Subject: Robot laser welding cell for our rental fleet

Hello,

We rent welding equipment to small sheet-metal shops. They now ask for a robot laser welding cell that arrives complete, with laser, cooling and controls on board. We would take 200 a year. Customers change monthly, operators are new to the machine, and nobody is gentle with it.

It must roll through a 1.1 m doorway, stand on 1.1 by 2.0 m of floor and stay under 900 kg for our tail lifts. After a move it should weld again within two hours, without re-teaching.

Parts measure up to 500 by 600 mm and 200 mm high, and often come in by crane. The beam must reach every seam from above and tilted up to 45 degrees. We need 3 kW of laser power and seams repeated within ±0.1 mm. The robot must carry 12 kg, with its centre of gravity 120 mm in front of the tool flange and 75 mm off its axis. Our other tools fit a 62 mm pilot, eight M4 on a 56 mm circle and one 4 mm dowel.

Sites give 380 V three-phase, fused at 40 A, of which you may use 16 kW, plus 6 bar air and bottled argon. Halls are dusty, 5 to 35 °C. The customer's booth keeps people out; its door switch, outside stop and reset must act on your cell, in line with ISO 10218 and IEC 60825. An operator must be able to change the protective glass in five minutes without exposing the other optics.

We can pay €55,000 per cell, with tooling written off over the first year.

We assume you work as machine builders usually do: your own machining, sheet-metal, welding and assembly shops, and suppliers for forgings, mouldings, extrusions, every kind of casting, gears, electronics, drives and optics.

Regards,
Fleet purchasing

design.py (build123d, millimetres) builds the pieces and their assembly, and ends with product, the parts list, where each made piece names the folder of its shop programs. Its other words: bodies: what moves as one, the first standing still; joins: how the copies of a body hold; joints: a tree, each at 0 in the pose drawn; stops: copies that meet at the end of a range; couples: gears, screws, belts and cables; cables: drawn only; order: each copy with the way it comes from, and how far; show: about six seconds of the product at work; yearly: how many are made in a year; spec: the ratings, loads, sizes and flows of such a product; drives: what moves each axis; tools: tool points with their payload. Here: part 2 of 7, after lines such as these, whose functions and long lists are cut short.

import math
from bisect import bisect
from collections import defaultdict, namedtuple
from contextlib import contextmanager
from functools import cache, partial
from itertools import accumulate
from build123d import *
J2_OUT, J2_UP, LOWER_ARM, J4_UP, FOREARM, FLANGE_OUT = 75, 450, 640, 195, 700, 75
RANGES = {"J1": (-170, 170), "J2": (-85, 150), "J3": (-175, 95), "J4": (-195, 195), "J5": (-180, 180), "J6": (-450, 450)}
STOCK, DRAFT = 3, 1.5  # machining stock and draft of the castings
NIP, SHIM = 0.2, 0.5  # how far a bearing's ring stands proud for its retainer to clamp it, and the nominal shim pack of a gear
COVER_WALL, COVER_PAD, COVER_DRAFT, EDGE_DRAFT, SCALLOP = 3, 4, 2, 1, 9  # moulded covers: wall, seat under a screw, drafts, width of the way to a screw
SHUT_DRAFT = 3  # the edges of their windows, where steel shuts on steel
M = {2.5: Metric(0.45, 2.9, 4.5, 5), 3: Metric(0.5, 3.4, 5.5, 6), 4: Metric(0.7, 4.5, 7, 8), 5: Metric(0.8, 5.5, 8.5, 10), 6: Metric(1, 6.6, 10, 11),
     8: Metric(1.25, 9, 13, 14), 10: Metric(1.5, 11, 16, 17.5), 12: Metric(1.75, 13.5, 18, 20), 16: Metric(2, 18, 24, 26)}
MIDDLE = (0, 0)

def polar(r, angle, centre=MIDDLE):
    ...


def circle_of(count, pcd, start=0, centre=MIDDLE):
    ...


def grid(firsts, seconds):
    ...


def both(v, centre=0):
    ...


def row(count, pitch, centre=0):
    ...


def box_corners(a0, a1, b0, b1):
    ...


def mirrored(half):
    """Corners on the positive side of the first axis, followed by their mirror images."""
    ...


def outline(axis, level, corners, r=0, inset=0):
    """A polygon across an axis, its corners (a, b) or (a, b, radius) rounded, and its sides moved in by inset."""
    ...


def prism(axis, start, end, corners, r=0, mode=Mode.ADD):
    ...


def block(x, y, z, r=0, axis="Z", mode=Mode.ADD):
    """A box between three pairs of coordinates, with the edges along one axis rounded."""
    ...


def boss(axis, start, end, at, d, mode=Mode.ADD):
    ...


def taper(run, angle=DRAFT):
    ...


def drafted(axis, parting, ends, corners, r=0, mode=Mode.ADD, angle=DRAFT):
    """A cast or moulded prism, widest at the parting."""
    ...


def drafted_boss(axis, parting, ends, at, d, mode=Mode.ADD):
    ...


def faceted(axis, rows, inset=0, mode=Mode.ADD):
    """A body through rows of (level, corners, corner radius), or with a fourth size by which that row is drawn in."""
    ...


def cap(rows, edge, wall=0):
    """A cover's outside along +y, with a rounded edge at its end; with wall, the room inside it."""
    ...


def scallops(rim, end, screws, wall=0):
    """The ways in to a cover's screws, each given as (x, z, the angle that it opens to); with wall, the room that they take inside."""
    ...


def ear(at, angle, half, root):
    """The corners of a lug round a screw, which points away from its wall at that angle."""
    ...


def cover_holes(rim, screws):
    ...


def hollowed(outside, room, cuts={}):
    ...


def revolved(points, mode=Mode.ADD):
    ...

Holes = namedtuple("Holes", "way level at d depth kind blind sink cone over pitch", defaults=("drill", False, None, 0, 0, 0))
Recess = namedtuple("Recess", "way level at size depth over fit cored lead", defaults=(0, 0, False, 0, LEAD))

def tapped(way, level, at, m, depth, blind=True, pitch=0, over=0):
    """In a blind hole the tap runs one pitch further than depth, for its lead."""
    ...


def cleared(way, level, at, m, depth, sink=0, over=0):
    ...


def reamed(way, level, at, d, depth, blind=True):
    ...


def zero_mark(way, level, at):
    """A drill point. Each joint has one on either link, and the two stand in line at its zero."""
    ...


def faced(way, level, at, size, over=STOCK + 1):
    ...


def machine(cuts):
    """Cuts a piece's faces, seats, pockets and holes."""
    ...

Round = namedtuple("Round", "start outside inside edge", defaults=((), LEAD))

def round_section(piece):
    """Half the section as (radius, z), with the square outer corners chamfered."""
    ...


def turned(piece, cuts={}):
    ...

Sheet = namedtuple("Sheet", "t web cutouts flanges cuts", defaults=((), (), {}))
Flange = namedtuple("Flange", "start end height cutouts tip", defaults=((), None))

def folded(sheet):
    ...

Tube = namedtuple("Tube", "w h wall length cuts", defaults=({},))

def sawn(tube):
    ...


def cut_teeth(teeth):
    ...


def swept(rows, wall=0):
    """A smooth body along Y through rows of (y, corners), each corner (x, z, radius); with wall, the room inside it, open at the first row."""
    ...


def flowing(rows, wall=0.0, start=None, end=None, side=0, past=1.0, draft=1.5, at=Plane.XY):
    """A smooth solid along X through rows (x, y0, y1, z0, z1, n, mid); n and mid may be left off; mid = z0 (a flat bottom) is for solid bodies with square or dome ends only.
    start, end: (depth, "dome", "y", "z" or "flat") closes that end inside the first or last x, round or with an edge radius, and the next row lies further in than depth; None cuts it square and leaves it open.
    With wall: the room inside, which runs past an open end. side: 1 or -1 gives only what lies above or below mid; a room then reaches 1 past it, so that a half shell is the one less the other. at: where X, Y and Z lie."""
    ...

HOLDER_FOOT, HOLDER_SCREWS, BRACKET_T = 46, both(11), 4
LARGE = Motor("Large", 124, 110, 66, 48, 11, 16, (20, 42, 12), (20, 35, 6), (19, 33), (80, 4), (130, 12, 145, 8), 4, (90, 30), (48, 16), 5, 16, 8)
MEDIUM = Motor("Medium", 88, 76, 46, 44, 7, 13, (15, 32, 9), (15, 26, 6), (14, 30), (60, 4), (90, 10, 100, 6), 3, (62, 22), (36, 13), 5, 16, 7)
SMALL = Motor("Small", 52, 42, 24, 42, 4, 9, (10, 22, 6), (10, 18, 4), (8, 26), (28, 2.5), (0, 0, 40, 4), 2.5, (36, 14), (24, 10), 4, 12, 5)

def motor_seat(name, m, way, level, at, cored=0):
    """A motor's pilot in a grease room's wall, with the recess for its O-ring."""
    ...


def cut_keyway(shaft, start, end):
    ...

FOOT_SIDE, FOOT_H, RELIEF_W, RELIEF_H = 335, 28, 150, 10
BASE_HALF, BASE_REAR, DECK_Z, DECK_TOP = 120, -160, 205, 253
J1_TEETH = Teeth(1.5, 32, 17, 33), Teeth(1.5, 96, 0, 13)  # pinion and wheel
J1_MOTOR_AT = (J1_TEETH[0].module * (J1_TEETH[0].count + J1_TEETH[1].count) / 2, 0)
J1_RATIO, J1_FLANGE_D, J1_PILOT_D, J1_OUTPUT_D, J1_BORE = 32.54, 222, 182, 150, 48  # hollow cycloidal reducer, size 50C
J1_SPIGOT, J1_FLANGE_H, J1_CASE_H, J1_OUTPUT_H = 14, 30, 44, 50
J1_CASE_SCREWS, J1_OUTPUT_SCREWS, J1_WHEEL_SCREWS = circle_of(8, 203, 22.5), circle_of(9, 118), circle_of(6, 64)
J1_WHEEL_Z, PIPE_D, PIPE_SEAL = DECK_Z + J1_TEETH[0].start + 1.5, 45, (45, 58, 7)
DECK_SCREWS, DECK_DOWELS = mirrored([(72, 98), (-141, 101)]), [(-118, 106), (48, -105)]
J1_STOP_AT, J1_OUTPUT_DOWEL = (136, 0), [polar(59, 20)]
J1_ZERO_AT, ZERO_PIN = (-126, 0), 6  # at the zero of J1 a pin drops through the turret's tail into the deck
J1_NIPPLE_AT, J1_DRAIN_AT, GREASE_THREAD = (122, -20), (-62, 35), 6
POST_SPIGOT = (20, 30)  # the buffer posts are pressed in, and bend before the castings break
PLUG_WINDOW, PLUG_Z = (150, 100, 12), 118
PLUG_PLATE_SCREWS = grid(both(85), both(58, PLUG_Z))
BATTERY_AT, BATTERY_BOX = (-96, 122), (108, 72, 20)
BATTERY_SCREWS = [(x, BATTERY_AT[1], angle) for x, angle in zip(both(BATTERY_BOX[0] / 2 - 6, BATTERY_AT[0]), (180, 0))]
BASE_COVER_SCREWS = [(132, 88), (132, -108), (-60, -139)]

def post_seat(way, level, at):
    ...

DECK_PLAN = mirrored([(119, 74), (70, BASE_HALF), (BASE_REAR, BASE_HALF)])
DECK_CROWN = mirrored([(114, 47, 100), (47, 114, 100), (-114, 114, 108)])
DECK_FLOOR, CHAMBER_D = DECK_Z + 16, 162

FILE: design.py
DECK_CUTS = {
    "under face": faced("-Z", DECK_Z, MIDDLE, (340, 256, 0)),
    **motor_seat("motor", LARGE, "-Z", DECK_Z, J1_MOTOR_AT),
    "pinion room": Recess("-Z", DECK_Z + LARGE.pilot[1] + 1, J1_MOTOR_AT, 55, J1_TEETH[0].end - LARGE.pilot[1]),
    "grease pocket": Recess("-Z", DECK_Z + LARGE.pilot[1] + 1, J1_NIPPLE_AT, 14, J1_TEETH[0].end - LARGE.pilot[1]),
    "seal seat": Recess("-Z", DECK_Z, MIDDLE, PIPE_SEAL[1], PIPE_SEAL[2], fit=True),
    "pipe way": Recess("-Z", DECK_Z + PIPE_SEAL[2], MIDDLE, PIPE_D + 3, DECK_FLOOR - DECK_Z - PIPE_SEAL[2]),
    "motor screws": tapped("-Z", DECK_Z, circle_of(4, LARGE.flange[2], 45, J1_MOTOR_AT), 8, DECK_FLOOR - DECK_Z, False),
    "dowels": reamed("-Z", DECK_Z, DECK_DOWELS, 8, 9),
    "grease drain": tapped("-Z", DECK_Z, [J1_DRAIN_AT], GREASE_THREAD, DECK_FLOOR - DECK_Z, False),
    "reducer face": faced("+Z", DECK_TOP, (10, 0), (310, 244, 0)),
    "reducer pilot": Recess("+Z", DECK_TOP, MIDDLE, J1_PILOT_D, J1_SPIGOT + 1, fit=True, cored=CHAMBER_D - 8),
    "gear chamber": Recess("+Z", DECK_TOP - J1_SPIGOT - 1, MIDDLE, CHAMBER_D, DECK_TOP - J1_SPIGOT - 1 - DECK_FLOOR),
    "reducer screws": tapped("+Z", DECK_TOP, J1_CASE_SCREWS, 10, 18),
    "pedestal screws": cleared("+Z", DECK_TOP, DECK_SCREWS, 12, DECK_TOP - DECK_Z)._replace(sink=(25, DECK_TOP - DECK_FLOOR + 2)),
    "buffer post": post_seat("+Z", DECK_TOP, J1_STOP_AT),
    "zero pin": reamed("+Z", DECK_TOP, [J1_ZERO_AT], ZERO_PIN, 10),
    "grease inlet": tapped("+Z", DECK_TOP, [J1_NIPPLE_AT], GREASE_THREAD, 8),
    "grease way": Holes("+Z", DECK_TOP, [J1_NIPPLE_AT], 4, DECK_TOP - DECK_Z - J1_TEETH[0].end - 1),
}


@cache
def deck_casting():
    """Gear case of J1: a hipped roof round the reducer's seat, and a nose over the motor's pinion."""
    low, top = DECK_Z - STOCK, DECK_TOP + STOCK
    with BuildPart() as part:
        loft([outline("Z", low, DECK_PLAN, 7, -0.3), outline("Z", DECK_Z + 5, DECK_PLAN, 7), outline("Z", top, DECK_CROWN)], ruled=True)
        drafted("Z", low, [DECK_FLOOR], box_corners(60, 162, *both(66)), 12)
        drafted("Z", low, [top], box_corners(70, 159, *both(44)), 8)
        drafted("Z", low, [top], box_corners(J1_ZERO_AT[0] - 12, -100, *both(12)), 6)
        drafted_boss("Z", top + 1, [DECK_FLOOR + STOCK], [MIDDLE], CHAMBER_D - 2 * STOCK, Mode.SUBTRACT)
    return part.part


@cache
def make_base_deck():
    with BuildPart() as part:
        add(deck_casting())
        machine(DECK_CUTS)
    return part.part


BASE_COVER_REAR, HOOD_TOP, FOOT_DRAFT = -70, 316, 0.55
HOOD_LIP = [(200, -122), (92, -120), (30, -148), (BASE_COVER_REAR - 1, -153)]  # the roof's edge stands back for the turret's tail
HOOD_RIB_X, HOOD_RIB_EDGE, HOOD_RIB_T, HOOD_RIB_FOOT = 96, -124, 2.5, DECK_Z + 3
BASE_COVER_ROWS = [(z, [(-100, right - taper(front + 100, COVER_DRAFT)), (front, right), (front, left), (80, side), (-100, side + taper(180, COVER_DRAFT))], 8)
                   for z, front, right, left, side in ((FOOT_H, 154, -150, 109, 128), (56, 169, -152, 100, 128), (DECK_Z - 12, 186, -165, 84, 126), (HOOD_TOP + 4, 186, -165, 84, 126))]
HOOD_PROFILE = [(-110, 0), (236, 0), (172, 262, 120), (100, HOOD_TOP - 3, 60), (-110, HOOD_TOP + 0.7)]
BASE_COVER_CUTS = {"screws": Holes("-Z", FOOT_H, BASE_COVER_SCREWS, 7.5, COVER_PAD + 2)}


def base_cover_low(x):
    """The height of its lower edge, and of the tops of its feet."""
    return FOOT_H + 2.1 + taper(x + 110, FOOT_DRAFT)


def under_base_cover():
    prism("Y", -200, 200, [(-110, 0), (200, 0), *((x, base_cover_low(x)) for x in (200, -110))], mode=Mode.SUBTRACT)


def hood_rib():
    return [(HOOD_RIB_X - HOOD_RIB_T, HOOD_RIB_EDGE), (HOOD_RIB_X - HOOD_RIB_T, -180), (HOOD_RIB_X + taper(180 + HOOD_RIB_EDGE, EDGE_DRAFT), -180), (HOOD_RIB_X, HOOD_RIB_EDGE)]


@cache
def base_cover_outside():
    """Tub round the J1 motor, with a deep, ribbed hood on the right that guards the harness loop."""
    with BuildPart() as part:
        faceted("Z", BASE_COVER_ROWS)
        prism("Y", -200, 200, HOOD_PROFILE, mode=Mode.INTERSECT)
        block((-120, BASE_COVER_REAR), (-200, 200), (0, 340), mode=Mode.SUBTRACT)
        with BuildPart(mode=Mode.SUBTRACT):
            drafted("X", 190, [BASE_COVER_REAR - 1], box_corners(-200, 200, DECK_Z, 340), angle=EDGE_DRAFT)
            prism("Z", DECK_Z - 10, 350, [*HOOD_LIP, (BASE_COVER_REAR - 1, 210), (200, 210)], mode=Mode.INTERSECT)
        under_base_cover()
        for x, y in BASE_COVER_SCREWS:  # feet
            long, right = (34, 10) if x > 0 else (22, 19)
            loft([outline("X", x - 10 + run, box_corners(y - right + taper(run), y + 10 - taper(run), FOOT_H + taper(run, FOOT_DRAFT), base_cover_low(x - 10 + run))) for run in (0, long)], ruled=True)
    return part.part


@cache
def base_cover_room():
    with BuildPart() as part:
        faceted("Z", BASE_COVER_ROWS, COVER_WALL)
        with BuildPart(mode=Mode.INTERSECT):
            loft([outline("Y", y, HOOD_PROFILE, inset=COVER_WALL + more) for y, more in ((-180, taper(180 + HOOD_LIP[1][1], 0.6)), (HOOD_LIP[1][1] + 1, 0), (200, 0))], ruled=True)
        prism("Y", 0, 140, [(-100, FOOT_H), (14, FOOT_H), (-38, 86), (-38, DECK_Z + 10), (-100, DECK_Z + 10)])
        under_base_cover()
        prism("Z", HOOD_RIB_FOOT, HOOD_TOP + 10, hood_rib(), mode=Mode.SUBTRACT)
    return part.part


@cache
def make_base_cover():
    return hollowed(base_cover_outside(), base_cover_room(), BASE_COVER_CUTS)


POWER_PLUG_AT, SIGNAL_PLUG_AT, PLUG_HOLE = (42, PLUG_Z + 14), (-36, PLUG_Z - 20), 40
PLUG_PLATE = Sheet(3, [(*p, 8) for p in box_corners(*both(95), *both(68, PLUG_Z))],
                   [(*POWER_PLUG_AT, PLUG_HOLE + 0.5), (*SIGNAL_PLUG_AT, PLUG_HOLE + 0.5), *((*p, M[5].clear) for p in PLUG_PLATE_SCREWS)])


@cache
def make_plug_plate():
    return folded(PLUG_PLATE)


BATTERY_RIM = BASE_HALF - 1
BATTERY_ROWS = [(BATTERY_RIM + deep, box_corners(*both(BATTERY_BOX[0] / 2, BATTERY_AT[0]), *both(BATTERY_BOX[1] / 2, BATTERY_AT[1])), 7, taper(deep, COVER_DRAFT)) for deep in (0, BATTERY_BOX[2])]


@cache
def battery_cover_body(wall=0):
    """The outside; with wall, the room inside. So with the covers that follow."""
    with BuildPart() as part:
        cap(BATTERY_ROWS, 3, wall)
        scallops(BATTERY_RIM, BATTERY_ROWS[-1][0], BATTERY_SCREWS, wall)
        if wall:
            cover_holes(BATTERY_RIM, BATTERY_SCREWS)
    return part.part


@cache
def make_battery_cover():
    return hollowed(battery_cover_body(), battery_cover_body(COVER_WALL))


J1_PINION = Round(7, [(30, J1_TEETH[0].start), (J1_TEETH[0].module * (J1_TEETH[0].count + 2), J1_TEETH[0].end)], [(LARGE.tip[0] + 0.02, J1_TEETH[0].end)])
J1_PINION_CUTS = {"set screw": tapped("-X", -15, [(0, 12)], 5, 6, False)}
J1_WHEEL = Round(0, [(J1_TEETH[1].module * (J1_TEETH[1].count + 2), J1_TEETH[1].end)], [(J1_BORE + 1, J1_TEETH[1].end - 2), (76, J1_TEETH[1].end)])
J1_WHEEL_CUTS = {"screws": cleared("-Z", 0, J1_WHEEL_SCREWS, 5, J1_TEETH[1].end - 2, 5.5), "lightening holes": Holes("-Z", 0, circle_of(6, 106, 30), 20, J1_TEETH[1].end)}
PIPE_FLANGE = (60, 4)
CABLE_PIPE = Round(DECK_Z - 4, [(PIPE_D, DECK_TOP + J1_OUTPUT_H - PIPE_FLANGE[1]), (PIPE_FLANGE[0], DECK_TOP + J1_OUTPUT_H)], [(PIPE_D - 6, DECK_TOP + J1_OUTPUT_H)], 1)


@cache
def make_j1_pinion():
    with BuildPart() as part:
        revolved(round_section(J1_PINION))
        cut_teeth(J1_TEETH[0])
        cut_keyway(LARGE.tip[0], J1_PINION.start, J1_TEETH[0].end)
        machine(J1_PINION_CUTS)
    return part.part


@cache
def make_j1_wheel():
    with BuildPart() as part:
        revolved(round_section(J1_WHEEL))
        cut_teeth(J1_TEETH[1])
        machine(J1_WHEEL_CUTS)
    return part.part


@cache
def make_cable_pipe():
    return turned(CABLE_PIPE)


# ---------------------------------------------------------------- turret and J2
# Two-stage cycloidal reducers. z = 0 is the flange's seat; the output faces +z. flange, spigot, output: diameter and length.
Reducer = namedtuple("Reducer", "ratio flange spigot output case_screws case_m output_screws output_m pin_at pin motor")
J2_OUTPUT_HOLES, J3_OUTPUT_HOLES = circle_of(12, 90, 90), circle_of(12, 80, -90)  # a pin on the side of the harness, and eleven screws of class 12.9
J2_REDUCER = Reducer(129, (189, 32), (160, 22), (128, 41), circle_of(12, 174, 15), 8, J2_OUTPUT_HOLES[1:], 10, J2_OUTPUT_HOLES[:1], (12, 35), LARGE)  # size 80N
J3_REDUCER = Reducer(126, (159, 30), (136, 22), (106, 39), circle_of(12, 147, 15), 6, J3_OUTPUT_HOLES[1:], 8, J3_OUTPUT_HOLES[:1], (10, 30), MEDIUM)  # size 42N
OUTPUT_PILOT, REDUCER_WALL = 7, 38  # the output's depth in the lower arm; reducer seat to motor seat
NECK_D, NECK_Z, NECK_TOP = 176, 300, 335
J2_AT, J2_SEAT = (J2_OUT, J2_UP), -82
J2_MOTOR_Y = J2_SEAT + REDUCER_WALL
BUFFER_D, BUFFER_L, POST_D, J2_BUFFER_R, J2_BUFFER_LAG, J3_BUFFER_R = 28, 20, 22, 116, 13, 100
BUFFER_POSTS = {"J1": 44, "J2": 22, "J3": 28}  # height
STOP_D, STOP_L, STOP_SUNK = 16, 50, 32  # the pins that the buffers of J2 and J3 meet; the dog of J1 is as wide
J2_GREASE, J3_GREASE = grid([J2_OUT], both(74, J2_UP)), grid(both(54), [0])  # drain and inlet


def post_round(axis):
    return Round(-POST_SPIGOT[1], [(POST_SPIGOT[0] + 0.05, 0), (POST_D, BUFFER_POSTS[axis])], edge=0.8)


@cache
def make_buffer_post(axis):
    return turned(post_round(axis))


def stop_places(radius, angles, centre=MIDDLE):
    """Where two stops stand that a buffer meets 1.5 degrees past the given angles, which count from +z toward +x."""
    more = 1.5 + math.degrees(2 * math.asin((BUFFER_D + STOP_D) / 4 / radius))
    return [polar(radius, 90 - a, centre) for a in (angles[0] - more, angles[1] + more)]


J2_STOPS = stop_places(J2_BUFFER_R, [a - J2_BUFFER_LAG for a in RANGES["J2"]], J2_AT)
SHOULDER_CROWN, SHOULDER_FRONT = [(171.5, 490, 90), (114, 548, 90), (-12, 545, 20), (-47, 512, 20)], 175
SHOULDER_SCREWS = [(-41, 435, 180), (-39, 490, 180), (156, 345, 270)]
TURRET_TAIL, TAIL_HALF, TURRET_PLUG_AT, BLOCK_EARS = -138, 30, (12, 56), 24
# The stop dog of J1: its nose meets the buffer, its tongue takes the shear, and its flange, screwed under the tail, takes the tilt
DOG_TOP, DOG_SEAT, DOG_FOOT, DOG_SCREWS = NECK_Z + 16, NECK_Z + 10, NECK_Z - 22, grid((-130, -104), both(23))
DOG_NOSE, DOG_END, DOG_PLAY = -114, -96, 0.5
DOG_CUTS = {"screws": tapped("-Z", NECK_Z, DOG_SCREWS, 6, DOG_SEAT - NECK_Z, False), "zero pin": reamed("-Z", DOG_FOOT, [J1_ZERO_AT], ZERO_PIN, DOG_TOP - DOG_FOOT, False)}
NECK_BOSSES, GUSSET_ANGLE = ((137, 42, NECK_TOP - 18), (88, 26, NECK_Z + 3), (44, 14, NECK_Z + 3)), -38  # angle, diameter and foot; they stand between the reducer's screws
GUSSET, WALL_RIB = ((NECK_Z + 2, 106, 18), (NECK_TOP, 126, 19)), ((NECK_TOP, 196, 17), (374, 194.5, 15.5), (388, 186, 12), (394, 174, 9))  # height, reach and half width
TURRET_PLUG_SCREWS = grid(both(BLOCK_EARS, TURRET_PLUG_AT[0]), TURRET_PLUG_AT[1:])
TURRET_BRACKET_SCREWS = grid(both(15), [328])
TURRET_CUTS = {
    "under face": faced("-Z", NECK_Z, (-25, 0), (240, 190, 0)),
    "reducer pilot": Recess("-Z", NECK_Z, MIDDLE, J1_OUTPUT_D, DECK_TOP + J1_OUTPUT_H - NECK_Z, fit=True),
    "cable way": Recess("-Z", DECK_TOP + J1_OUTPUT_H, MIDDLE, PIPE_D - 3, NECK_TOP - DECK_TOP - J1_OUTPUT_H + 1),
    "J1 screws": tapped("-Z", DECK_TOP + J1_OUTPUT_H, J1_OUTPUT_SCREWS, 10, 20),
    "J1 dowel": reamed("-Z", DECK_TOP + J1_OUTPUT_H, J1_OUTPUT_DOWEL, 8, 10),
    "dog seat": Recess("-Z", NECK_Z, (DOG_END + DOG_PLAY - 28, 0), (56, 3 * TAIL_HALF, 10), DOG_SEAT - NECK_Z),
    "dog slot": Recess("-Z", NECK_Z, (-122, 0), (62, STOP_D, 5), DOG_TOP + DOG_PLAY - NECK_Z),
    "dog screws": cleared("+Z", NECK_TOP, DOG_SCREWS, 6, NECK_TOP - DOG_SEAT),
    "zero pin way": Holes("+Z", NECK_TOP, [J1_ZERO_AT], ZERO_PIN + 1, NECK_TOP - DOG_TOP),
    "reducer face": faced("-Y", J2_SEAT, (70, NECK_TOP + 115), (270, 230, 0), 9),
    "reducer seat": Recess("-Y", J2_SEAT, J2_AT, J2_REDUCER.spigot[0], J2_REDUCER.spigot[1] + 1, fit=True),
    "input room": Recess("-Y", J2_SEAT + J2_REDUCER.spigot[1] + 1, J2_AT, 50, REDUCER_WALL - J2_REDUCER.spigot[1] - 1),
    "reducer screws": tapped("-Y", J2_SEAT, [(J2_OUT + a, J2_UP + b) for a, b in J2_REDUCER.case_screws], 8, 19),
    "stops": reamed("-Y", J2_SEAT, J2_STOPS, STOP_D, REDUCER_WALL, False),
    "motor face": faced("+Y", J2_MOTOR_Y, (60, NECK_TOP + 124), (250, 210, 0), 9),
    "rim seat": faced("+Y", J2_MOTOR_Y, (150, NECK_TOP + 10), (80, 50, 10), 9),
    **motor_seat("motor", LARGE, "+Y", J2_MOTOR_Y, J2_AT, 50),
    "grease ports": tapped("+Y", J2_MOTOR_Y, J2_GREASE, GREASE_THREAD, REDUCER_WALL - J2_REDUCER.spigot[1] - 1, False),
    "motor screws": tapped("+Y", J2_MOTOR_Y, circle_of(4, LARGE.flange[2], 45, J2_AT), 8, REDUCER_WALL - J2_REDUCER.spigot[1] - 1, False),
    "cover screws": tapped("+Y", J2_MOTOR_Y, SHOULDER_SCREWS, 4, 10),
    "plug screws": tapped("+Z", NECK_TOP, TURRET_PLUG_SCREWS, 4, 10),
    "tail face": faced("-X", TURRET_TAIL, (0, 318), (70, 50, 0)),
    "bracket screws": tapped("-X", TURRET_TAIL, TURRET_BRACKET_SCREWS, 6, 12),
    "J2 zero mark": zero_mark("+X", 172.4, (J2_SEAT + 6, J2_UP)),
}


@cache
def turret_casting():
    """Round neck with a tail for the stop dog, two lugs and a witness rib, and the upright wall that carries J2, with a gusset under it and a rib up its front."""
    low, top = NECK_Z - STOCK, SHOULDER_CROWN[1][1] + 1
    with BuildPart() as part:
        prism("Y", J2_SEAT - 12, J2_MOTOR_Y + 12, [(-52, NECK_TOP, 0), (SHOULDER_FRONT, NECK_TOP, 0), *SHOULDER_CROWN])
        loft([outline("Z", z, box_corners(-60, 180, J2_SEAT - STOCK, J2_MOTOR_Y + STOCK), inset=-taper(top - z, 1.1)) for z in (NECK_TOP, top)], ruled=True, mode=Mode.INTERSECT)
        drafted_boss("Z", NECK_TOP, [low], [MIDDLE], NECK_D)
        drafted("Z", NECK_TOP, [low], box_corners(TURRET_TAIL - STOCK, -70, *both(TAIL_HALF)), 4)
        for angle, d, bottom in NECK_BOSSES:
            drafted_boss("Z", NECK_TOP, [bottom], [polar(NECK_D / 2 - 1, angle)], d)
        loft([outline("Z", z, [polar(side * half, GUSSET_ANGLE + 90, polar(r, GUSSET_ANGLE)) for r, side in ((70, -1), (reach, -1), (reach, 1), (70, 1))], 4) for z, reach, half in GUSSET], ruled=True)
        faceted("Z", [(z, box_corners(160, x, *both(half, J2_SEAT + 14)), 6) for z, x, half in WALL_RIB])
    return part.part


@cache
def make_turret():
    with BuildPart() as part:
        add(turret_casting())
        machine(TURRET_CUTS)
    return part.part


@cache
def stop_dog_blank():
    with BuildPart() as part:
        block((TURRET_TAIL, DOG_END), both(TAIL_HALF), (NECK_Z, DOG_SEAT))
        block((TURRET_TAIL, DOG_END), both(STOP_D / 2 - 0.03), (DOG_SEAT, DOG_TOP))
        block((TURRET_TAIL, DOG_NOSE), both(STOP_D / 2), (DOG_FOOT, NECK_Z))
    return part.part


@cache
def make_stop_dog():
    with BuildPart() as part:
        add(stop_dog_blank())
        machine(DOG_CUTS)
    return part.part


SHOULDER_RIM, SHOULDER_OUT = J2_MOTOR_Y, 161
SHOULDER_ROWS = [  # from the rear, under the motor, up the front and over the top
    (SHOULDER_RIM, [(-52, 354, 12), (-32, NECK_TOP + 2, 12), (SHOULDER_FRONT - 1, NECK_TOP + 2, 12), *SHOULDER_CROWN]),
    (10, [(-50, 356, 12), (-31, 339, 12), (172, 339, 26), (169, 482, 85), (106, 546, 85), (-10, 543, 20), (-45, 511, 20)]),
    (62, [(-48, 358, 14), (-29, 341, 14), (169, 341, 34), (166, 472, 80), (96, 543, 80), (-8, 541, 22), (-43, 509, 22)]),
    (105, [(-35, 375, 18), (2, 343, 18), (160, 343, 33), (157, 474, 66), (95, 540, 64), (2, 539, 30), (-33, 505, 28)]),
    (140, [(-14, 396, 22), (46, 346, 22), (146, 346, 26), (145, 478, 46), (95, 534, 44), (22, 534, 36), (-14, 500, 30)]),
    (155, [(-2, 404, 20), (62, 351, 18), (136, 351, 18), (135, 476, 36), (93, 523, 34), (34, 523, 32), (-2, 494, 24)]),
    (SHOULDER_OUT, [(10, 410, 14), (67, 361, 12), (124, 361, 12), (123, 474, 26), (91, 508, 24), (40, 508, 24), (10, 486, 18)])]


@cache
def shoulder_cover_way():
    """The notch for the harness"""
    with BuildPart() as part:
        drafted("Y", SHOULDER_RIM, [74], box_corners(-62, 52, NECK_TOP - 8, NECK_TOP + 35), angle=SHUT_DRAFT)
        drafted("Y", SHOULDER_RIM, [SHOULDER_RIM + 9], box_corners(40, 113, NECK_TOP - 8, NECK_TOP + 12), angle=SHUT_DRAFT)
    return part.part


@cache
def shoulder_cover_body(wall=0):
    with BuildPart() as part:
        swept(SHOULDER_ROWS, wall)
        scallops(SHOULDER_RIM, SHOULDER_OUT, SHOULDER_SCREWS, wall)
        if wall:
            cover_holes(SHOULDER_RIM, SHOULDER_SCREWS)
            add(shoulder_cover_way())
    return part.part


@cache
def make_shoulder_cover():
    return hollowed(shoulder_cover_body(), shoulder_cover_body(COVER_WALL))


# ---------------------------------------------------------------- lower arm: z from J2 to J3, x forward, y as on the base
ARM_PLANE = Plane((0, 0, 0), x_dir=(0, 0, 1), z_dir=(0, 1, 0))
ARM_PARTING, J2_FACE, J3_FACE, J2_CAP_Y, J3_CAP_Y = -123, -116, -60, -166, -130
J2_HUB_R, J3_HUB_R = 94, 86
# along the arm; rear and front edge; outer and inner face; fullness of the inner and outer half
ARM_ROWS = [(-J2_HUB_R, -94, 94, -171, -113, (6, 3.5)), (8, -94, 94, -171, -113, (6, 3.5)), (70, -80, 82, -170, -112, (5, 3.2)), (135, -61, 66, -165, -104, (4.5, 3)),
            (203, -53, 60, -158, -92, (4, 3)), (368, -50, 58, -143, -74, (3.6, 3)), (490, -52, 58, -136, -63, (3.6, 3.5)), (565, -68, 70, -134, -58, (4.5, 5)),
            (632, -86, 86, -133, -57, (6, 6)), (LOWER_ARM + J3_HUB_R, -86, 86, -133, -57, (6, 6))]
ARM_ROOM_ROWS = [(-70, -72, 72, -160, -140, (5, 4)), (8, -76, 76, -160, -140, (5, 4)), (70, -66, 68, -160, -137, (4, 3.2)), (135, -52, 57, -157, -114, (3.5, 3)),
                 (203, -46, 53, -151, -99, (3.5, 3)), (368, -43, 51, -136, -81, (3.2, 5)), (490, -44, 50, -128, -76, (3.4, 5.5)), (565, -58, 60, -125, -80, (4, 5.5)),
                 (632, -74, 74, -123, -81, (5, 5)), (LOWER_ARM + 72, -72, 72, -123, -81, (5, 5))]
ARM_WINDOWS, ARM_WINDOW_D = grid([0], (203, 368)), 54
ARM_STUDS, ARM_STUD_Y = grid([-36], (236, 284)), -72
J3_AT, HUB_OPENING, HUB_CAP_D = (0, LOWER_ARM), 112, 134
J2_FLOOR, J3_FLOOR = -141, -83  # the screws' seats inside the hubs
HUB_CAP_SCREWS = circle_of(6, (HUB_OPENING + HUB_CAP_D) / 2)
J2_BUFFER_AT, J3_BUFFER_AT, J2_BUFFER_Y = polar(J2_BUFFER_R, 90 + J2_BUFFER_LAG), (0, LOWER_ARM - J3_BUFFER_R), -108
ARM_HOLDER_TILT, ARM_HOLDER_YAW, ARM_HOLDER_AT = 33, 20, (-23, 70, 490)  # lean of the middle holder, back and to the right
ARM_BRACKET_OUT, ARM_BRACKET_FOOT = 29, (-80, 14)  # its web stands so far before the holder; its foot's ends along the holder's axis
ARM_BRACKET_FRAME = Pos(ARM_HOLDER_AT[0], J3_FACE, ARM_HOLDER_AT[2]) * Rot(0, -ARM_HOLDER_TILT, 0) * Plane((ARM_BRACKET_OUT, 0, 0), x_dir=(0, 0, 1), z_dir=(-1, 0, 0)).location
ARM_BRACKET_SCREWS = grid((-70, -46), [19])
ARM_PAD_SCREWS = [tuple((ARM_BRACKET_FRAME * Pos(a, 0, b)).position)[::2] for a, b in ARM_BRACKET_SCREWS]
ARM_CUTS = {
    "J2 face": faced("+Y", J2_FACE, MIDDLE, J2_REDUCER.flange[0] + 11, 12),
    "J2 pilot": Recess("+Y", J2_FACE, MIDDLE, J2_REDUCER.output[0], OUTPUT_PILOT, fit=True),
    "J3 face": faced("+Y", J3_FACE, (0, LOWER_ARM - 80), (190, 350, 0)),
    "J3 pilot": Recess("+Y", J3_FACE, J3_AT, J3_REDUCER.output[0], OUTPUT_PILOT, fit=True),
    "J2 buffer face": faced("+Y", J2_BUFFER_Y, J2_BUFFER_AT, 34, 8),
    "J2 buffer": post_seat("+Y", J2_BUFFER_Y, J2_BUFFER_AT),
    "J3 buffer": post_seat("+Y", J3_FACE, J3_BUFFER_AT),
    "bracket screws": tapped("+Y", J3_FACE, ARM_PAD_SCREWS, 6, 10),
    "spare studs": tapped("+Y", ARM_STUD_Y, ARM_STUDS, 6, 10),
    "J2 cap face": faced("-Y", J2_CAP_Y, MIDDLE, HUB_CAP_D + 4, 7),
    "J2 opening": Recess("-Y", J2_CAP_Y, MIDDLE, HUB_OPENING, J2_FLOOR - J2_CAP_Y, cored=HUB_OPENING - 8),
    "J2 screws": cleared("-Y", J2_FLOOR, J2_REDUCER.output_screws, 10, J2_FACE - OUTPUT_PILOT - J2_FLOOR),
    "J2 pin": reamed("-Y", J2_FLOOR, J2_REDUCER.pin_at, J2_REDUCER.pin[0], J2_FACE - OUTPUT_PILOT - J2_FLOOR, False),
    "J2 cap screws": tapped("-Y", J2_CAP_Y, HUB_CAP_SCREWS, 4, 14, False),
    "J3 cap face": faced("-Y", J3_CAP_Y, J3_AT, HUB_CAP_D + 4, 7),
    "J3 opening": Recess("-Y", J3_CAP_Y, J3_AT, HUB_OPENING, J3_FLOOR - J3_CAP_Y, cored=HUB_OPENING - 8),
    "J3 screws": cleared("-Y", J3_FLOOR, [(a, LOWER_ARM + b) for a, b in J3_REDUCER.output_screws], 8, J3_FACE - OUTPUT_PILOT - J3_FLOOR),
    "J3 pin": reamed("-Y", J3_FLOOR, [(a, LOWER_ARM + b) for a, b in J3_REDUCER.pin_at], J3_REDUCER.pin[0], J3_FACE - OUTPUT_PILOT - J3_FLOOR, False),
    "J3 cap screws": tapped("-Y", J3_CAP_Y, [(a, LOWER_ARM + b) for a, b in HUB_CAP_SCREWS], 4, 14, False),
    "J2 zero mark": zero_mark("+X", J2_HUB_R, (ARM_PARTING, 0)),
    "J3 zero mark": zero_mark("-X", 1.7 - J3_HUB_R, (J3_FACE - 20, LOWER_ARM)),
}


@cache
def lower_arm_outside():
    with BuildPart() as part:
        add(flowing([(*r, ARM_PARTING) for r in ARM_ROWS], start=(J2_HUB_R, "z"), end=(J3_HUB_R, "z"), at=ARM_PLANE))
        drafted_boss("Y", ARM_PARTING, [ARM_STUD_Y], ARM_STUDS, 23)
        drafted_boss("Y", ARM_PARTING, [J2_BUFFER_Y + 2], [J2_BUFFER_AT], 33)
        drafted_boss("Y", ARM_PARTING, [J3_FACE + 2], ARM_PAD_SCREWS, 30)
    return part.part


@cache
def lower_arm_core(prints=20):
    """The hollow, with prints through both hub openings and the two round windows. It leaves a boss behind each buffer post."""
    with BuildPart() as part:
        add(flowing(ARM_ROOM_ROWS, start=(70, "z"), end=(72, "z"), at=ARM_PLANE))
        for at, face in ((J2_BUFFER_AT, J2_BUFFER_Y), (J3_BUFFER_AT, J3_FACE)):
            drafted_boss("Y", face, [face - POST_SPIGOT[1] - 5], [at], POST_SPIGOT[0] + 18, Mode.SUBTRACT)
        drafted_boss("Y", J2_FLOOR - STOCK, [J2_CAP_Y - 5 - prints], [MIDDLE], HUB_OPENING - 5)
        drafted_boss("Y", J3_FLOOR - STOCK, [J3_CAP_Y - 3 - prints], [J3_AT], HUB_OPENING - 4)
        for (x, z), start, face in zip(ARM_WINDOWS, (-115, -100), (-92, -74)):
            drafted_boss("Y", start, [face + prints], [(x, z)], ARM_WINDOW_D + 1)
    return part.part


@cache
def make_lower_arm():
    return hollowed(lower_arm_outside(), lower_arm_core(), ARM_CUTS)


HARNESS_D, HUB_CAP_T = 18, 4
HUB_CAP = Sheet(HUB_CAP_T, HUB_CAP_D, [(*MIDDLE, PLUG_HOLE + 0.5), *((*p, M[4].clear) for p in HUB_CAP_SCREWS)])


@cache
def make_hub_cap():
    return folded(HUB_CAP)


ARM_HOLDER_UP = (0, ARM_HOLDER_AT[1] - J3_FACE)
ARM_BRACKET_SOLE = [(a, 2 * BRACKET_T) for a in ARM_BRACKET_FOOT]
ARM_BRACKET_HEAD = [polar(a, -ARM_HOLDER_YAW, polar(-HOLDER_FOOT - 2 * BRACKET_T, 90 - ARM_HOLDER_YAW, ARM_HOLDER_UP)) for a in (17, -17)]
ARM_BRACKET = Sheet(BRACKET_T, ARM_BRACKET_SOLE + ARM_BRACKET_HEAD, (), [  # a gusset, with one flange on the arm and one under the holder
    Flange(*ARM_BRACKET_SOLE, 28, [(a - ARM_BRACKET_FOOT[0], b, M[6].clear) for a, b in ARM_BRACKET_SCREWS]),
    Flange(*ARM_BRACKET_HEAD, ARM_BRACKET_OUT + 19, [(17, ARM_BRACKET_OUT + b, M[6].clear) for b in HOLDER_SCREWS])])
TURRET_BRACKET_L, TURRET_BRACKET_Z, TURRET_HOLDER_Z = 40, 339, 350
TURRET_HOLDER_AT = (TURRET_TAIL - TURRET_BRACKET_L - HOLDER_FOOT, -12, TURRET_HOLDER_Z)
TAIL_SCREWS = [(y, z - TURRET_BRACKET_Z) for y, z in TURRET_BRACKET_SCREWS]
TAIL_HOLDER_SCREWS = [(TURRET_HOLDER_AT[1] + y, TURRET_HOLDER_Z - TURRET_BRACKET_Z) for y in HOLDER_SCREWS]
TURRET_BRACKET = Tube(40, TURRET_BRACKET_L, 3, 64, {
    "tail screws": cleared("+Z", TURRET_BRACKET_L / 2, TAIL_SCREWS, 6, 3), "driver ways in front": Holes("+Z", TURRET_BRACKET_L / 2, TAIL_HOLDER_SCREWS, 10.2, 3),
    "holder screws": cleared("-Z", -TURRET_BRACKET_L / 2, TAIL_HOLDER_SCREWS, 6, 3), "driver ways behind": Holes("-Z", -TURRET_BRACKET_L / 2, TAIL_SCREWS, 10.2, 3)})


@cache
def make_arm_bracket():
    return folded(ARM_BRACKET)


@cache
def make_turret_bracket():
    return sawn(TURRET_BRACKET)


# ---------------------------------------------------------------- elbow, J3 and J4: x along the forearm, z from J3 to J4
J3_SEAT = J3_FACE - OUTPUT_PILOT + J3_REDUCER.output[1]
J3_MOTOR_Y = J3_SEAT + REDUCER_WALL
ELBOW_HUB_D, BARREL_D, BARREL_REAR, BARREL_FRONT, J4_AT = 176, 160, 72, 218, (0, J4_UP)
J4_BEARING, J4_SEAL, J4_TUBE_SEAL, J4_TUBE_D = (80, 120, 16), (90, 110, 8), (50, 62, 7), 50
J4_CHAMBER_D, J4_CHAMBER_END, J4_REAR_PILOT = 138, 193, 141
J4_MOTOR_AT, J4_PLATE_Y, J4_PLATE_T, J4_PLATE_SIZE = (166, 150), 73, 6, (76, 54)  # hypoid offset 45
J4_PLATE_SCREWS, J4_PLATE_SPIGOT, J4_PINION_D, J4_PINION_BEARING = grid(both(32), both(12)), (30, 3), 24, (15, 28, 10)
J4_PINION_SEAT = J4_PLATE_SPIGOT[1] + J4_PINION_BEARING[2]
LOCK_NUT = (15, 25, 5)  # DIN 981 KM2: thread, outside, width. One clamps each hypoid pinion in its bearing

J4_RING_SCREWS, J4_REAR_SCREWS, J4_SPINDLE_SCREWS = circle_of(8, 136, 22.5), circle_of(6, 151, 30), circle_of(10, 66, 18)
J3_STOPS = stop_places(J3_BUFFER_R, [180 - a for a in reversed(RANGES["J3"])])
LOBE_RIM, PAD_Z, PAD_X, PAD_Y = 150, 283, 106, (-46, 34)
ELBOW_WEB = [(-40, 74), (-2, 104), (68, 109, 3), (74, 140), (196, 140), (196, 98), (116, 20), (62, -56)]
BARREL_TOP = [(68, 277, 7), (142, 285, 120), (223, 274, 7)]  # along the parting: rear edge, crest and front edge
BARREL_ROWS = [  # the right half, which swells between its two flanges
    (-80, [(71, 213, 4), (142, 228, 90), (220, 207, 4), (220, 184, 4), (142, 175, 120), (71, 177, 4)]),
    (-76, [(70.5, 226, 6), (142, 246, 70), (220.5, 220, 6), (220.5, 171, 6), (142, 161, 120), (70.5, 164, 6)]),
    (-68, [(70, 241, 7), (142, 263, 70), (221, 236, 7), (221, 154, 7), (142, 146, 120), (70, 149, 7)]),
    (-55, [(69.5, 256, 7), (142, 275, 80), (221.5, 252, 7), (221.5, 138, 7), (142, 130, 120), (69.5, 134, 7)]),
    (-40, [(69, 266, 7), (142, 281, 100), (222, 263, 7), (222, 127, 7), (142, 119, 120), (69, 123, 7)]),
    (-20, [(68.5, 274, 7), (142, 284, 110), (222.5, 271, 7), (222.5, 119, 7), (142, 111, 120), (68.5, 115, 7)]),
    (0, [*BARREL_TOP, (223, 116, 7), (142, 108, 120), (68, 112, 7)])]
LOBE_RIM_SECTION = [(121, 207, 8), (168, 211, 20), (219, 202, 8), (219.8, 100, 30), (214, 86, 5), (110, 86, 10), (106, 172, 20)]
LOBE_ROWS = [  # the left half runs out into the lobe: a sloping shoulder, a round chin, and the rim of the cover
    (0, [*BARREL_TOP, (223, 86, 30), (206, 58, 20), (92, 58, 16), (68, 124, 40)]),
    (25, [(69, 273, 8), (143, 283, 120), (222.5, 270, 8), (222.5, 88, 30), (206, 60, 20), (93, 60, 16), (68.5, 130, 40)]),
    (50, [(70, 263, 10), (147, 273, 120), (222, 257, 12), (222, 90, 30), (207, 63, 20), (95, 63, 16), (69, 146, 40)]),
    (75, [(82, 250, 16), (152, 257, 110), (221.5, 238, 20), (221.5, 92, 30), (208, 67, 18), (98, 67, 16), (73, 170, 40)]),
    (100, [(100, 234, 18), (157, 239, 90), (221, 221, 22), (221, 95, 30), (210, 73, 15), (102, 73, 14), (90, 172, 40)]),
    (124, [(114, 217, 14), (163, 221, 60), (220.5, 208, 16), (220.5, 98, 30), (212, 80, 10), (106, 80, 12), (101, 172, 30)]),
    (138, [(118, 210, 10), (166, 214, 35), (219.6, 204, 11), (220.2, 99, 30), (213, 84, 7), (108, 84, 11), (104, 172, 24)]),
    (LOBE_RIM + STOCK, LOBE_RIM_SECTION)]
LOBE_POCKET = [(128, 196), (168, 200), (208, 192), (209, 97), (120, 97), (116, 170)]
LOBE_SUMP, WEB_POCKET = box_corners(124, 204, 100, 119), [(100, 62), (140, 62), (188, 110), (100, 106)]
J4_COVER_SCREWS, J3_COVER_SCREWS = [(100, 150, 180), (130, 79, 270), (196, 79, 270)], [(-28, 76), (-28, -63), (34, -63)]
ELBOW_LUG = (-28, 96)
PAD_SCREWS = [*grid(both(22, PAD_X), [-32]), (PAD_X + 22, 22)]  # beside and in front of the holder
ELBOW_PLUG_SCREWS = grid([-48], both(BLOCK_EARS, -8))
ELBOW_CUTS = {
    "reducer face": faced("-Y", J3_SEAT, MIDDLE, 2 * (J3_BUFFER_R + STOP_D + 1)),
    "reducer seat": Recess("-Y", J3_SEAT, MIDDLE, J3_REDUCER.spigot[0], J3_REDUCER.spigot[1] + 1, fit=True),
    "input room": Recess("-Y", J3_SEAT + J3_REDUCER.spigot[1] + 1, MIDDLE, 40, REDUCER_WALL - J3_REDUCER.spigot[1] - 1 + STOCK),
    "reducer screws": tapped("-Y", J3_SEAT, J3_REDUCER.case_screws, 6, 13),
    "stops": reamed("-Y", J3_SEAT, J3_STOPS, STOP_D, REDUCER_WALL + STOCK, False),
    "J3 motor face": faced("+Y", J3_MOTOR_Y, MIDDLE, 196),
    **motor_seat("J3 motor", MEDIUM, "+Y", J3_MOTOR_Y, MIDDLE, 40),
    "grease ports": tapped("+Y", J3_MOTOR_Y, J3_GREASE, GREASE_THREAD, REDUCER_WALL - J3_REDUCER.spigot[1] - 1, False),
    "J3 motor screws": tapped("+Y", J3_MOTOR_Y, MEDIUM.mounts, 6, REDUCER_WALL - J3_REDUCER.spigot[1] - 1, False),
    "J3 cover screws": tapped("+Y", J3_MOTOR_Y, J3_COVER_SCREWS, 4, 10),
    "lug face": faced("+Y", J3_MOTOR_Y, ELBOW_LUG, 38),
    "lifting thread": tapped("+Y", J3_MOTOR_Y, [ELBOW_LUG], 8, 16),
    "lobe rim": faced("+Y", LOBE_RIM, (155, 140), (140, 150, 0)),
    "J4 plate seat": faced("+Y", J4_PLATE_Y - NIP, J4_MOTOR_AT, (J4_PLATE_SIZE[0] + 3, J4_PLATE_SIZE[1] + 3, 10), LOBE_RIM - J4_PLATE_Y + 1),
    "J4 plate pilot": Recess("+Y", J4_PLATE_Y - NIP, J4_MOTOR_AT, J4_PLATE_SPIGOT[0], J4_PLATE_SPIGOT[1], fit=True),
    "pinion bearing": Recess("+Y", J4_PLATE_Y - NIP - J4_PLATE_SPIGOT[1], J4_MOTOR_AT, J4_PINION_BEARING[1], J4_PINION_BEARING[2] - NIP, fit=True, lead=0),
    "pinion way": Recess("+Y", J4_PLATE_Y - J4_PINION_SEAT, J4_MOTOR_AT, J4_PINION_D + 1, 39),
    "J4 plate screws": tapped("+Y", J4_PLATE_Y - NIP, [(J4_MOTOR_AT[0] + a, J4_MOTOR_AT[1] + b) for a, b in J4_PLATE_SCREWS], 4, 7),
    "J4 cover screws": tapped("+Y", LOBE_RIM, J4_COVER_SCREWS, 4, 10),
    "front face": faced("+X", BARREL_FRONT - NIP, J4_AT, BARREL_D + 6, 6),
    "bearing seat": Recess("+X", BARREL_FRONT - NIP, J4_AT, J4_BEARING[1], J4_BEARING[2] - NIP, fit=True, cored=96),
    "gear hub way": Recess("+X", BARREL_FRONT - J4_BEARING[2], J4_AT, 108, BARREL_FRONT - J4_BEARING[2] - J4_CHAMBER_END + 1, cored=96),
    "ring screws": tapped("+X", BARREL_FRONT - NIP, [(a, J4_UP + b) for a, b in J4_RING_SCREWS], 5, 11),
    "rear face": faced("-X", BARREL_REAR, J4_AT, BARREL_D + 4, 9),
    "rear pilot": Recess("-X", BARREL_REAR, J4_AT, J4_REAR_PILOT, 5, fit=True, cored=J4_CHAMBER_D - 2, lead=0),
    "rear screws": tapped("-X", BARREL_REAR, [(a, J4_UP + b) for a, b in J4_REAR_SCREWS], 4, 9),
    "J4 motor leads": Holes("-X", 102, [(108, 112)], 18, 24, over=7),
    "pad face": faced("+Z", PAD_Z, (PAD_X + 20, sum(PAD_Y) / 2), (120, 96, 0)),
    "pad screws": tapped("+Z", PAD_Z, PAD_SCREWS, 6, 10),
    "J3 zero mark": zero_mark("-X", 0.6 - ELBOW_HUB_D / 2, (J3_SEAT + 6, 0)),
}


@cache
def elbow_outside():
    """J3 hub, web, and the J4 barrel, which runs out into the lobe that takes the J4 motor. Ribs under and behind the lobe carry its cover's screws."""
    faces = J3_SEAT - STOCK, J3_MOTOR_Y + STOCK
    with BuildPart() as part:
        swept(BARREL_ROWS)
        swept(LOBE_ROWS)
        with BuildPart():  # seat of the rear cover, where the lobe falls away from it
            boss("X", BARREL_REAR - 2 * STOCK, BARREL_REAR + 25, [J4_AT], BARREL_D)
            drafted("Y", 0, [BARREL_D], box_corners(BARREL_REAR - STOCK - 1.5, BARREL_FRONT, 0, 2 * J4_UP), mode=Mode.INTERSECT)
        for x, z, angle in J4_COVER_SCREWS:
            drafted("Y", 5, [LOBE_RIM + STOCK], ear((x, z), angle, 11, 12), 9, angle=1.1)
        drafted("Y", 0, faces, ELBOW_WEB, 14)
        drafted_boss("Y", 0, faces, [MIDDLE], ELBOW_HUB_D)
        drafted_boss("Y", 0, faces, [ELBOW_LUG], 2 * STOP_D)
        drafted_boss("Y", 0, faces, [J3_STOPS[1]], STOP_D + 12)
        drafted("Y", 0, PAD_Y, box_corners(*both(33, PAD_X), J4_UP + 40, PAD_Z + STOCK), 6)
        loft([outline("Y", y, LOBE_POCKET, 14, taper(LOBE_RIM - y)) for y in (J4_PLATE_Y + STOCK, LOBE_RIM + STOCK + 1)], ruled=True, mode=Mode.SUBTRACT)
        drafted("Y", J4_PLATE_Y + STOCK + 1, [38], LOBE_SUMP, 8, Mode.SUBTRACT)
        drafted("Y", faces[0] - 1, [-5], WEB_POCKET, 10, Mode.SUBTRACT)
    return part.part


@cache
def elbow_core(prints=35):
    with BuildPart() as part:
        boss("X", BARREL_REAR - prints, J4_CHAMBER_END, [J4_AT], J4_CHAMBER_D)
        boss("X", J4_CHAMBER_END, BARREL_FRONT + prints, [J4_AT], 100)
        drafted("Y", 0, both(BARREL_D), box_corners(BARREL_REAR - prints + 1, BARREL_FRONT + prints - 1, 0, 2 * J4_UP), mode=Mode.INTERSECT)
    return part.part


@cache
def make_elbow():
    return hollowed(elbow_outside(), elbow_core(), ELBOW_CUTS)


def octagon(x0, x1, z0, z1, cut):
    return [(x0, z0 + cut), (x0 + cut, z0), (x1 - cut, z0), (x1, z0 + cut), (x1, z1 - cut), (x1 - cut, z1), (x0 + cut, z1), (x0, z1 - cut)]


J3_COVER_ROWS = [(J3_MOTOR_Y, octagon(-77, 69, -57, 70, 21), 6), (160, octagon(-72, 66, -44, 67, 20), 6)]
J4_COVER_OUT, J4_COVER_FRONT = 197, 224.5
J4_COVER_SECTION = [*LOBE_RIM_SECTION[:2], (J4_COVER_FRONT, 201.5, 5), (J4_COVER_FRONT, 86, 5), *LOBE_RIM_SECTION[-2:]]
J4_COVER_ROWS = [(LOBE_RIM, J4_COVER_SECTION, 0), (J4_COVER_OUT, J4_COVER_SECTION, 0, taper(J4_COVER_OUT - LOBE_RIM, COVER_DRAFT))]
J4_COVER_FACETS = [((172, J4_COVER_OUT, 209), (224, 161, 192), (222, J4_COVER_OUT, 90)),  # the slanted face, and the bevel along the lower edge
                   ((110, J4_COVER_OUT, 104), (222, J4_COVER_OUT, 94), (222, J4_COVER_OUT - 5, 84))]
J4_COVER_SKIRT = [(LOBE_RIM, 194), (106, 140, 8), (103, 122, 6), (LOBE_RIM, 92)]  # its front wall laps over the lobe


@cache
def j3_cover_way():
    """The notch for the motor's leads"""
    with BuildPart() as part:
        drafted("Y", J3_MOTOR_Y, [47], box_corners(11, 39, 50, 76), angle=SHUT_DRAFT + 1)
    return part.part


@cache
def j3_cover_body(wall=0):
    with BuildPart() as part:
        cap(J3_COVER_ROWS, 4, wall)
        if wall:
            cover_holes(J3_MOTOR_Y, J3_COVER_SCREWS)
            add(j3_cover_way())
        else:
            for x, z in J3_COVER_SCREWS:  # ears
                drafted("Y", J3_MOTOR_Y, [J3_MOTOR_Y + COVER_PAD], box_corners(*both(9, x), *both(7 + 3, z - math.copysign(3, z))), 4)
    return part.part


@cache
def make_j3_cover():
    return hollowed(j3_cover_body(), j3_cover_body(COVER_WALL))


@cache
def j4_cover_body(wall=0):
    with BuildPart() as part:
        inset = 1.5 * wall  # the room is rounded by half the wall
        faceted("Y", [J4_COVER_ROWS[0], (J4_COVER_OUT - inset, *J4_COVER_ROWS[1][1:])], inset)
        for a, b, c in (map(Vector, facet) for facet in J4_COVER_FACETS):
            split(bisect_by=Plane(a, z_dir=(c - a).cross(b - a)).offset(inset))
        if wall:
            offset(amount=inset - wall)
            cover_holes(LOBE_RIM, J4_COVER_SCREWS)
        else:
            for x, z, angle in J4_COVER_SCREWS:
                drafted("Y", LOBE_RIM, [LOBE_RIM + COVER_PAD], ear((x, z), angle, 7, 9), 4)
            with BuildPart():
                drafted("Y", LOBE_RIM, [100], box_corners(J4_COVER_FRONT - COVER_WALL, J4_COVER_FRONT, 0, J4_UP + 50), angle=FOOT_DRAFT)
                prism("X", *both(2 * COVER_WALL, J4_COVER_FRONT), J4_COVER_SKIRT, mode=Mode.INTERSECT)
    return part.part


@cache
def make_j4_cover():
    return hollowed(j4_cover_body(), j4_cover_body(COVER_WALL))


# Round pieces of J4; their z is the elbow's x.
J4_RING_D, FOREARM_ROOT, FOREARM_PILOT = 150, 241, 4
J4_BEARING_X = BARREL_FRONT - J4_BEARING[2]
J4_RING = Round(BARREL_FRONT, [(J4_RING_D, FOREARM_ROOT - 4), (J4_RING_D, FOREARM_ROOT - 1, J4_RING_D - 6)], [(J4_SEAL[1], FOREARM_ROOT - 1)])
J4_RING_CUTS = {"screws": cleared("+Z", FOREARM_ROOT - 1, J4_RING_SCREWS, 5, FOREARM_ROOT - 1 - BARREL_FRONT, 7), "J4 zero mark": zero_mark("+Y", J4_RING_D / 2, (0, FOREARM_ROOT - 9))}
J4_GEAR_PILOT = 4  # so deep the ring gear stands in the bearing
J4_SPINDLE = Round(J4_BEARING_X + J4_GEAR_PILOT + SHIM + 0.1, [(J4_BEARING[0], BARREL_FRONT), (J4_SEAL[0] - 0.02, FOREARM_ROOT + FOREARM_PILOT)], [(J4_TUBE_D + 0.05, FOREARM_ROOT - 10), (J4_TUBE_D - 4, FOREARM_ROOT + FOREARM_PILOT)])
J4_SPINDLE_CUTS = {"screws": cleared("+Z", FOREARM_ROOT + FOREARM_PILOT, J4_SPINDLE_SCREWS, 6, FOREARM_ROOT + FOREARM_PILOT - J4_SPINDLE.start)}
J4_TUBE = Round(BARREL_REAR - 12, [(J4_TUBE_D, FOREARM_ROOT - 10)], [(J4_TUBE_D - 4, FOREARM_ROOT - 10)], 0)
J4_REAR_T, J4_GREASE = 6, grid([0], both(52))  # drain and inlet
J4_REAR_COVER = Round(BARREL_REAR - J4_REAR_T, [(BARREL_D, BARREL_REAR), (J4_REAR_PILOT - 0.05, BARREL_REAR + 4)], [(J4_TUBE_D + 3, BARREL_REAR + 4 - J4_TUBE_SEAL[2]), (J4_TUBE_SEAL[1], BARREL_REAR + 4)])
J4_REAR_CUTS = {"screws": cleared("-Z", J4_REAR_COVER.start, J4_REAR_SCREWS, 4, J4_REAR_T), "plug screws": tapped("-Z", J4_REAR_COVER.start, ELBOW_PLUG_SCREWS, 4, 6),
                "grease ports": tapped("-Z", J4_REAR_COVER.start, J4_GREASE, GREASE_THREAD, J4_REAR_T + 4, False)}
J4_PLATE_CUTS = {
    "motor pilot": Recess("+Z", J4_PLATE_T, MIDDLE, SMALL.pilot[0], 3, fit=True),
    "nut way": Recess("+Z", J4_PLATE_T - 3, MIDDLE, LOCK_NUT[1] + 1, J4_PLATE_T + 0.5),
    "elbow screws": cleared("+Z", J4_PLATE_T, J4_PLATE_SCREWS, 4, J4_PLATE_T),
    "motor screws": Holes("-Z", 0, SMALL.mounts, M[4].clear, J4_PLATE_T, cone=9.2)}
STAND_TOP, STAND_L, STAND_SEAT, ELBOW_HOLDER_X, ELBOW_HOLDER_Y = PAD_Z + 56, 64, 12, PAD_X - 11, 20
STAND_PROFILE = [(PAD_Y[0], PAD_Z), (PAD_Y[1] + 4, PAD_Z), (ELBOW_HOLDER_Y + 28, STAND_TOP - 14, 6), (ELBOW_HOLDER_Y + 22, STAND_TOP), (ELBOW_HOLDER_Y - 22, STAND_TOP), (PAD_Y[0], PAD_Z + 8, 6)]
STAND_CUTS = {"pad screws": cleared("+Z", STAND_TOP, PAD_SCREWS, 6, STAND_TOP - PAD_Z, STAND_TOP - PAD_Z - STAND_SEAT),
              "holder screws": cleared("-Z", PAD_Z, grid([ELBOW_HOLDER_X], [ELBOW_HOLDER_Y + y for y in HOLDER_SCREWS]), 6, STAND_TOP - PAD_Z, STAND_TOP - PAD_Z - STAND_SEAT)}


@cache
def make_j4_ring():
    return turned(J4_RING, J4_RING_CUTS)


@cache
def make_j4_spindle():
    return turned(J4_SPINDLE, J4_SPINDLE_CUTS)


@cache
def make_j4_tube():
    return turned(J4_TUBE)


@cache
def make_j4_rear_cover():
    return turned(J4_REAR_COVER, J4_REAR_CUTS)


@cache
def j4_plate_blank():
    with BuildPart() as part:
        block(both(J4_PLATE_SIZE[0] / 2), both(J4_PLATE_SIZE[1] / 2), (0, J4_PLATE_T), 9)
        boss("Z", -J4_PLATE_SPIGOT[1], 0, [MIDDLE], J4_PLATE_SPIGOT[0] - 0.05)
    return part.part


@cache
def make_j4_motor_plate():
    with BuildPart() as part:
        add(j4_plate_blank())
        machine(J4_PLATE_CUTS)
    return part.part


@cache
def elbow_stand_blank():
    with BuildPart() as part:
        prism("X", *both(STAND_L / 2, PAD_X), STAND_PROFILE)
    return part.part


@cache
def make_elbow_stand():
    with BuildPart() as part:
        add(elbow_stand_blank())
        machine(STAND_CUTS)
    return part.part


# ---------------------------------------------------------------- forearm: x along J4, from the foot of J3
FORE_INNER, FORE_RIM, FORE_OUT, FORE_HALF, FORE_END, FORE_WALL = -22, -85, -113, 61, 545, 5.5
MOTOR_WALL_X, TUBE_R, MOUTH_X, MOUTH_SLANT = FORE_END - 14, 60, 447, 22
J5_SHAFT_AT, J6_SHAFT_AT = (-80, 27), (-83, -27)  # hypoid offset 27
FORE_COVER_SCREWS = [(x, 48 * side, 90 * side) for x, side in grid(row(3, 38, 340), (-1, 1))]
WRIST_SCREWS, WRIST_DOWELS = [*grid([-31], row(3, 46)), *grid([-66], both(54.5))], grid([-40], both(24))
FORE_BOSS_AT, FORE_BOSS_Y = (FOREARM_ROOT + 16, 0), TUBE_R + 3
FORE_PLUG_SCREWS = grid([372], both(BLOCK_EARS))
FORE_SIDE_ROWS = [(y, mirrored([(FORE_END + STOCK + 1.5 - taper(y - FORE_INNER), half), (shoulder, half), (nose, narrow)]), 4) for y, half, shoulder, nose, narrow in (
    (FORE_RIM - STOCK, FORE_HALF - 1.5, 294, 276, 22), (-66, FORE_HALF - 1, 288, 243, 24), (-48, FORE_HALF - 0.6, 282, 239, 38), (FORE_INNER, FORE_HALF, 270, 238, 54))]
FOREARM_CUTS = {
    "root face": faced("-X", FOREARM_ROOT, MIDDLE, (140, 130, 0), 5),
    "spindle pilot": Recess("-X", FOREARM_ROOT, MIDDLE, J4_SEAL[0], FOREARM_PILOT, fit=True),
    "cable way": Recess("-X", FOREARM_ROOT + FOREARM_PILOT, MIDDLE, 44, 26),
    "spindle screws": tapped("-X", FOREARM_ROOT + FOREARM_PILOT, J4_SPINDLE_SCREWS, 6, 14),
    "cover rim": faced("-Y", FORE_RIM, (MOTOR_WALL_X - 140, 0), (280, 150, 0), FORE_RIM - FORE_OUT + 1),
    "motor seat": Recess("-Y", FORE_RIM, (MOTOR_WALL_X - 12, 0), (24, 112, 6), 34),
    "cable window": Recess("-Y", FORE_INNER - FORE_WALL - 1, (325, 0), (52, 40, 19), FORE_WALL + 2, 1),
    "cover screws": tapped("-Y", FORE_RIM, FORE_COVER_SCREWS, 4, 10),
    "plug screws": tapped("-Y", FORE_INNER - FORE_WALL - 4, FORE_PLUG_SCREWS, 4, FORE_WALL + 4, False),
    "wrist face": faced("+X", FORE_END, (-68, 0), (104, 132, 0), 6),
    "J5 motor pilot": Recess("+X", FORE_END, J5_SHAFT_AT, SMALL.pilot[0], FORE_END - MOTOR_WALL_X, fit=True),
    "J6 motor pilot": Recess("+X", FORE_END, J6_SHAFT_AT, SMALL.pilot[0], FORE_END - MOTOR_WALL_X, fit=True),
    "motor screws": cleared("+X", FORE_END, [*circle_of(4, SMALL.flange[2], 45, J5_SHAFT_AT), *circle_of(4, SMALL.flange[2], 45, J6_SHAFT_AT)], 4, FORE_END - MOTOR_WALL_X, 6.5),
    "wrist screws": tapped("+X", FORE_END, WRIST_SCREWS, 5, 9),
    "wrist dowels": reamed("+X", FORE_END, WRIST_DOWELS, 5, 7),
    "fixing holes": Holes("+Y", FORE_INNER, grid([514], both(35)), 6, 2, blind=True, sink=(14, 1.5)),
    "boss face": faced("+Y", FORE_BOSS_Y - 1, FORE_BOSS_AT, 16, 2),
    "boss thread": tapped("+Y", FORE_BOSS_Y - 1, [FORE_BOSS_AT], 6, 10),
    "J4 zero mark": zero_mark("+Z", FORE_HALF - taper(FORE_INNER), (FOREARM_ROOT + 8, 0)),
    "top dimple": Holes("+Z", FORE_HALF - 1, [(407, -74)], 3, 2.5, blind=True, cone=7),
}
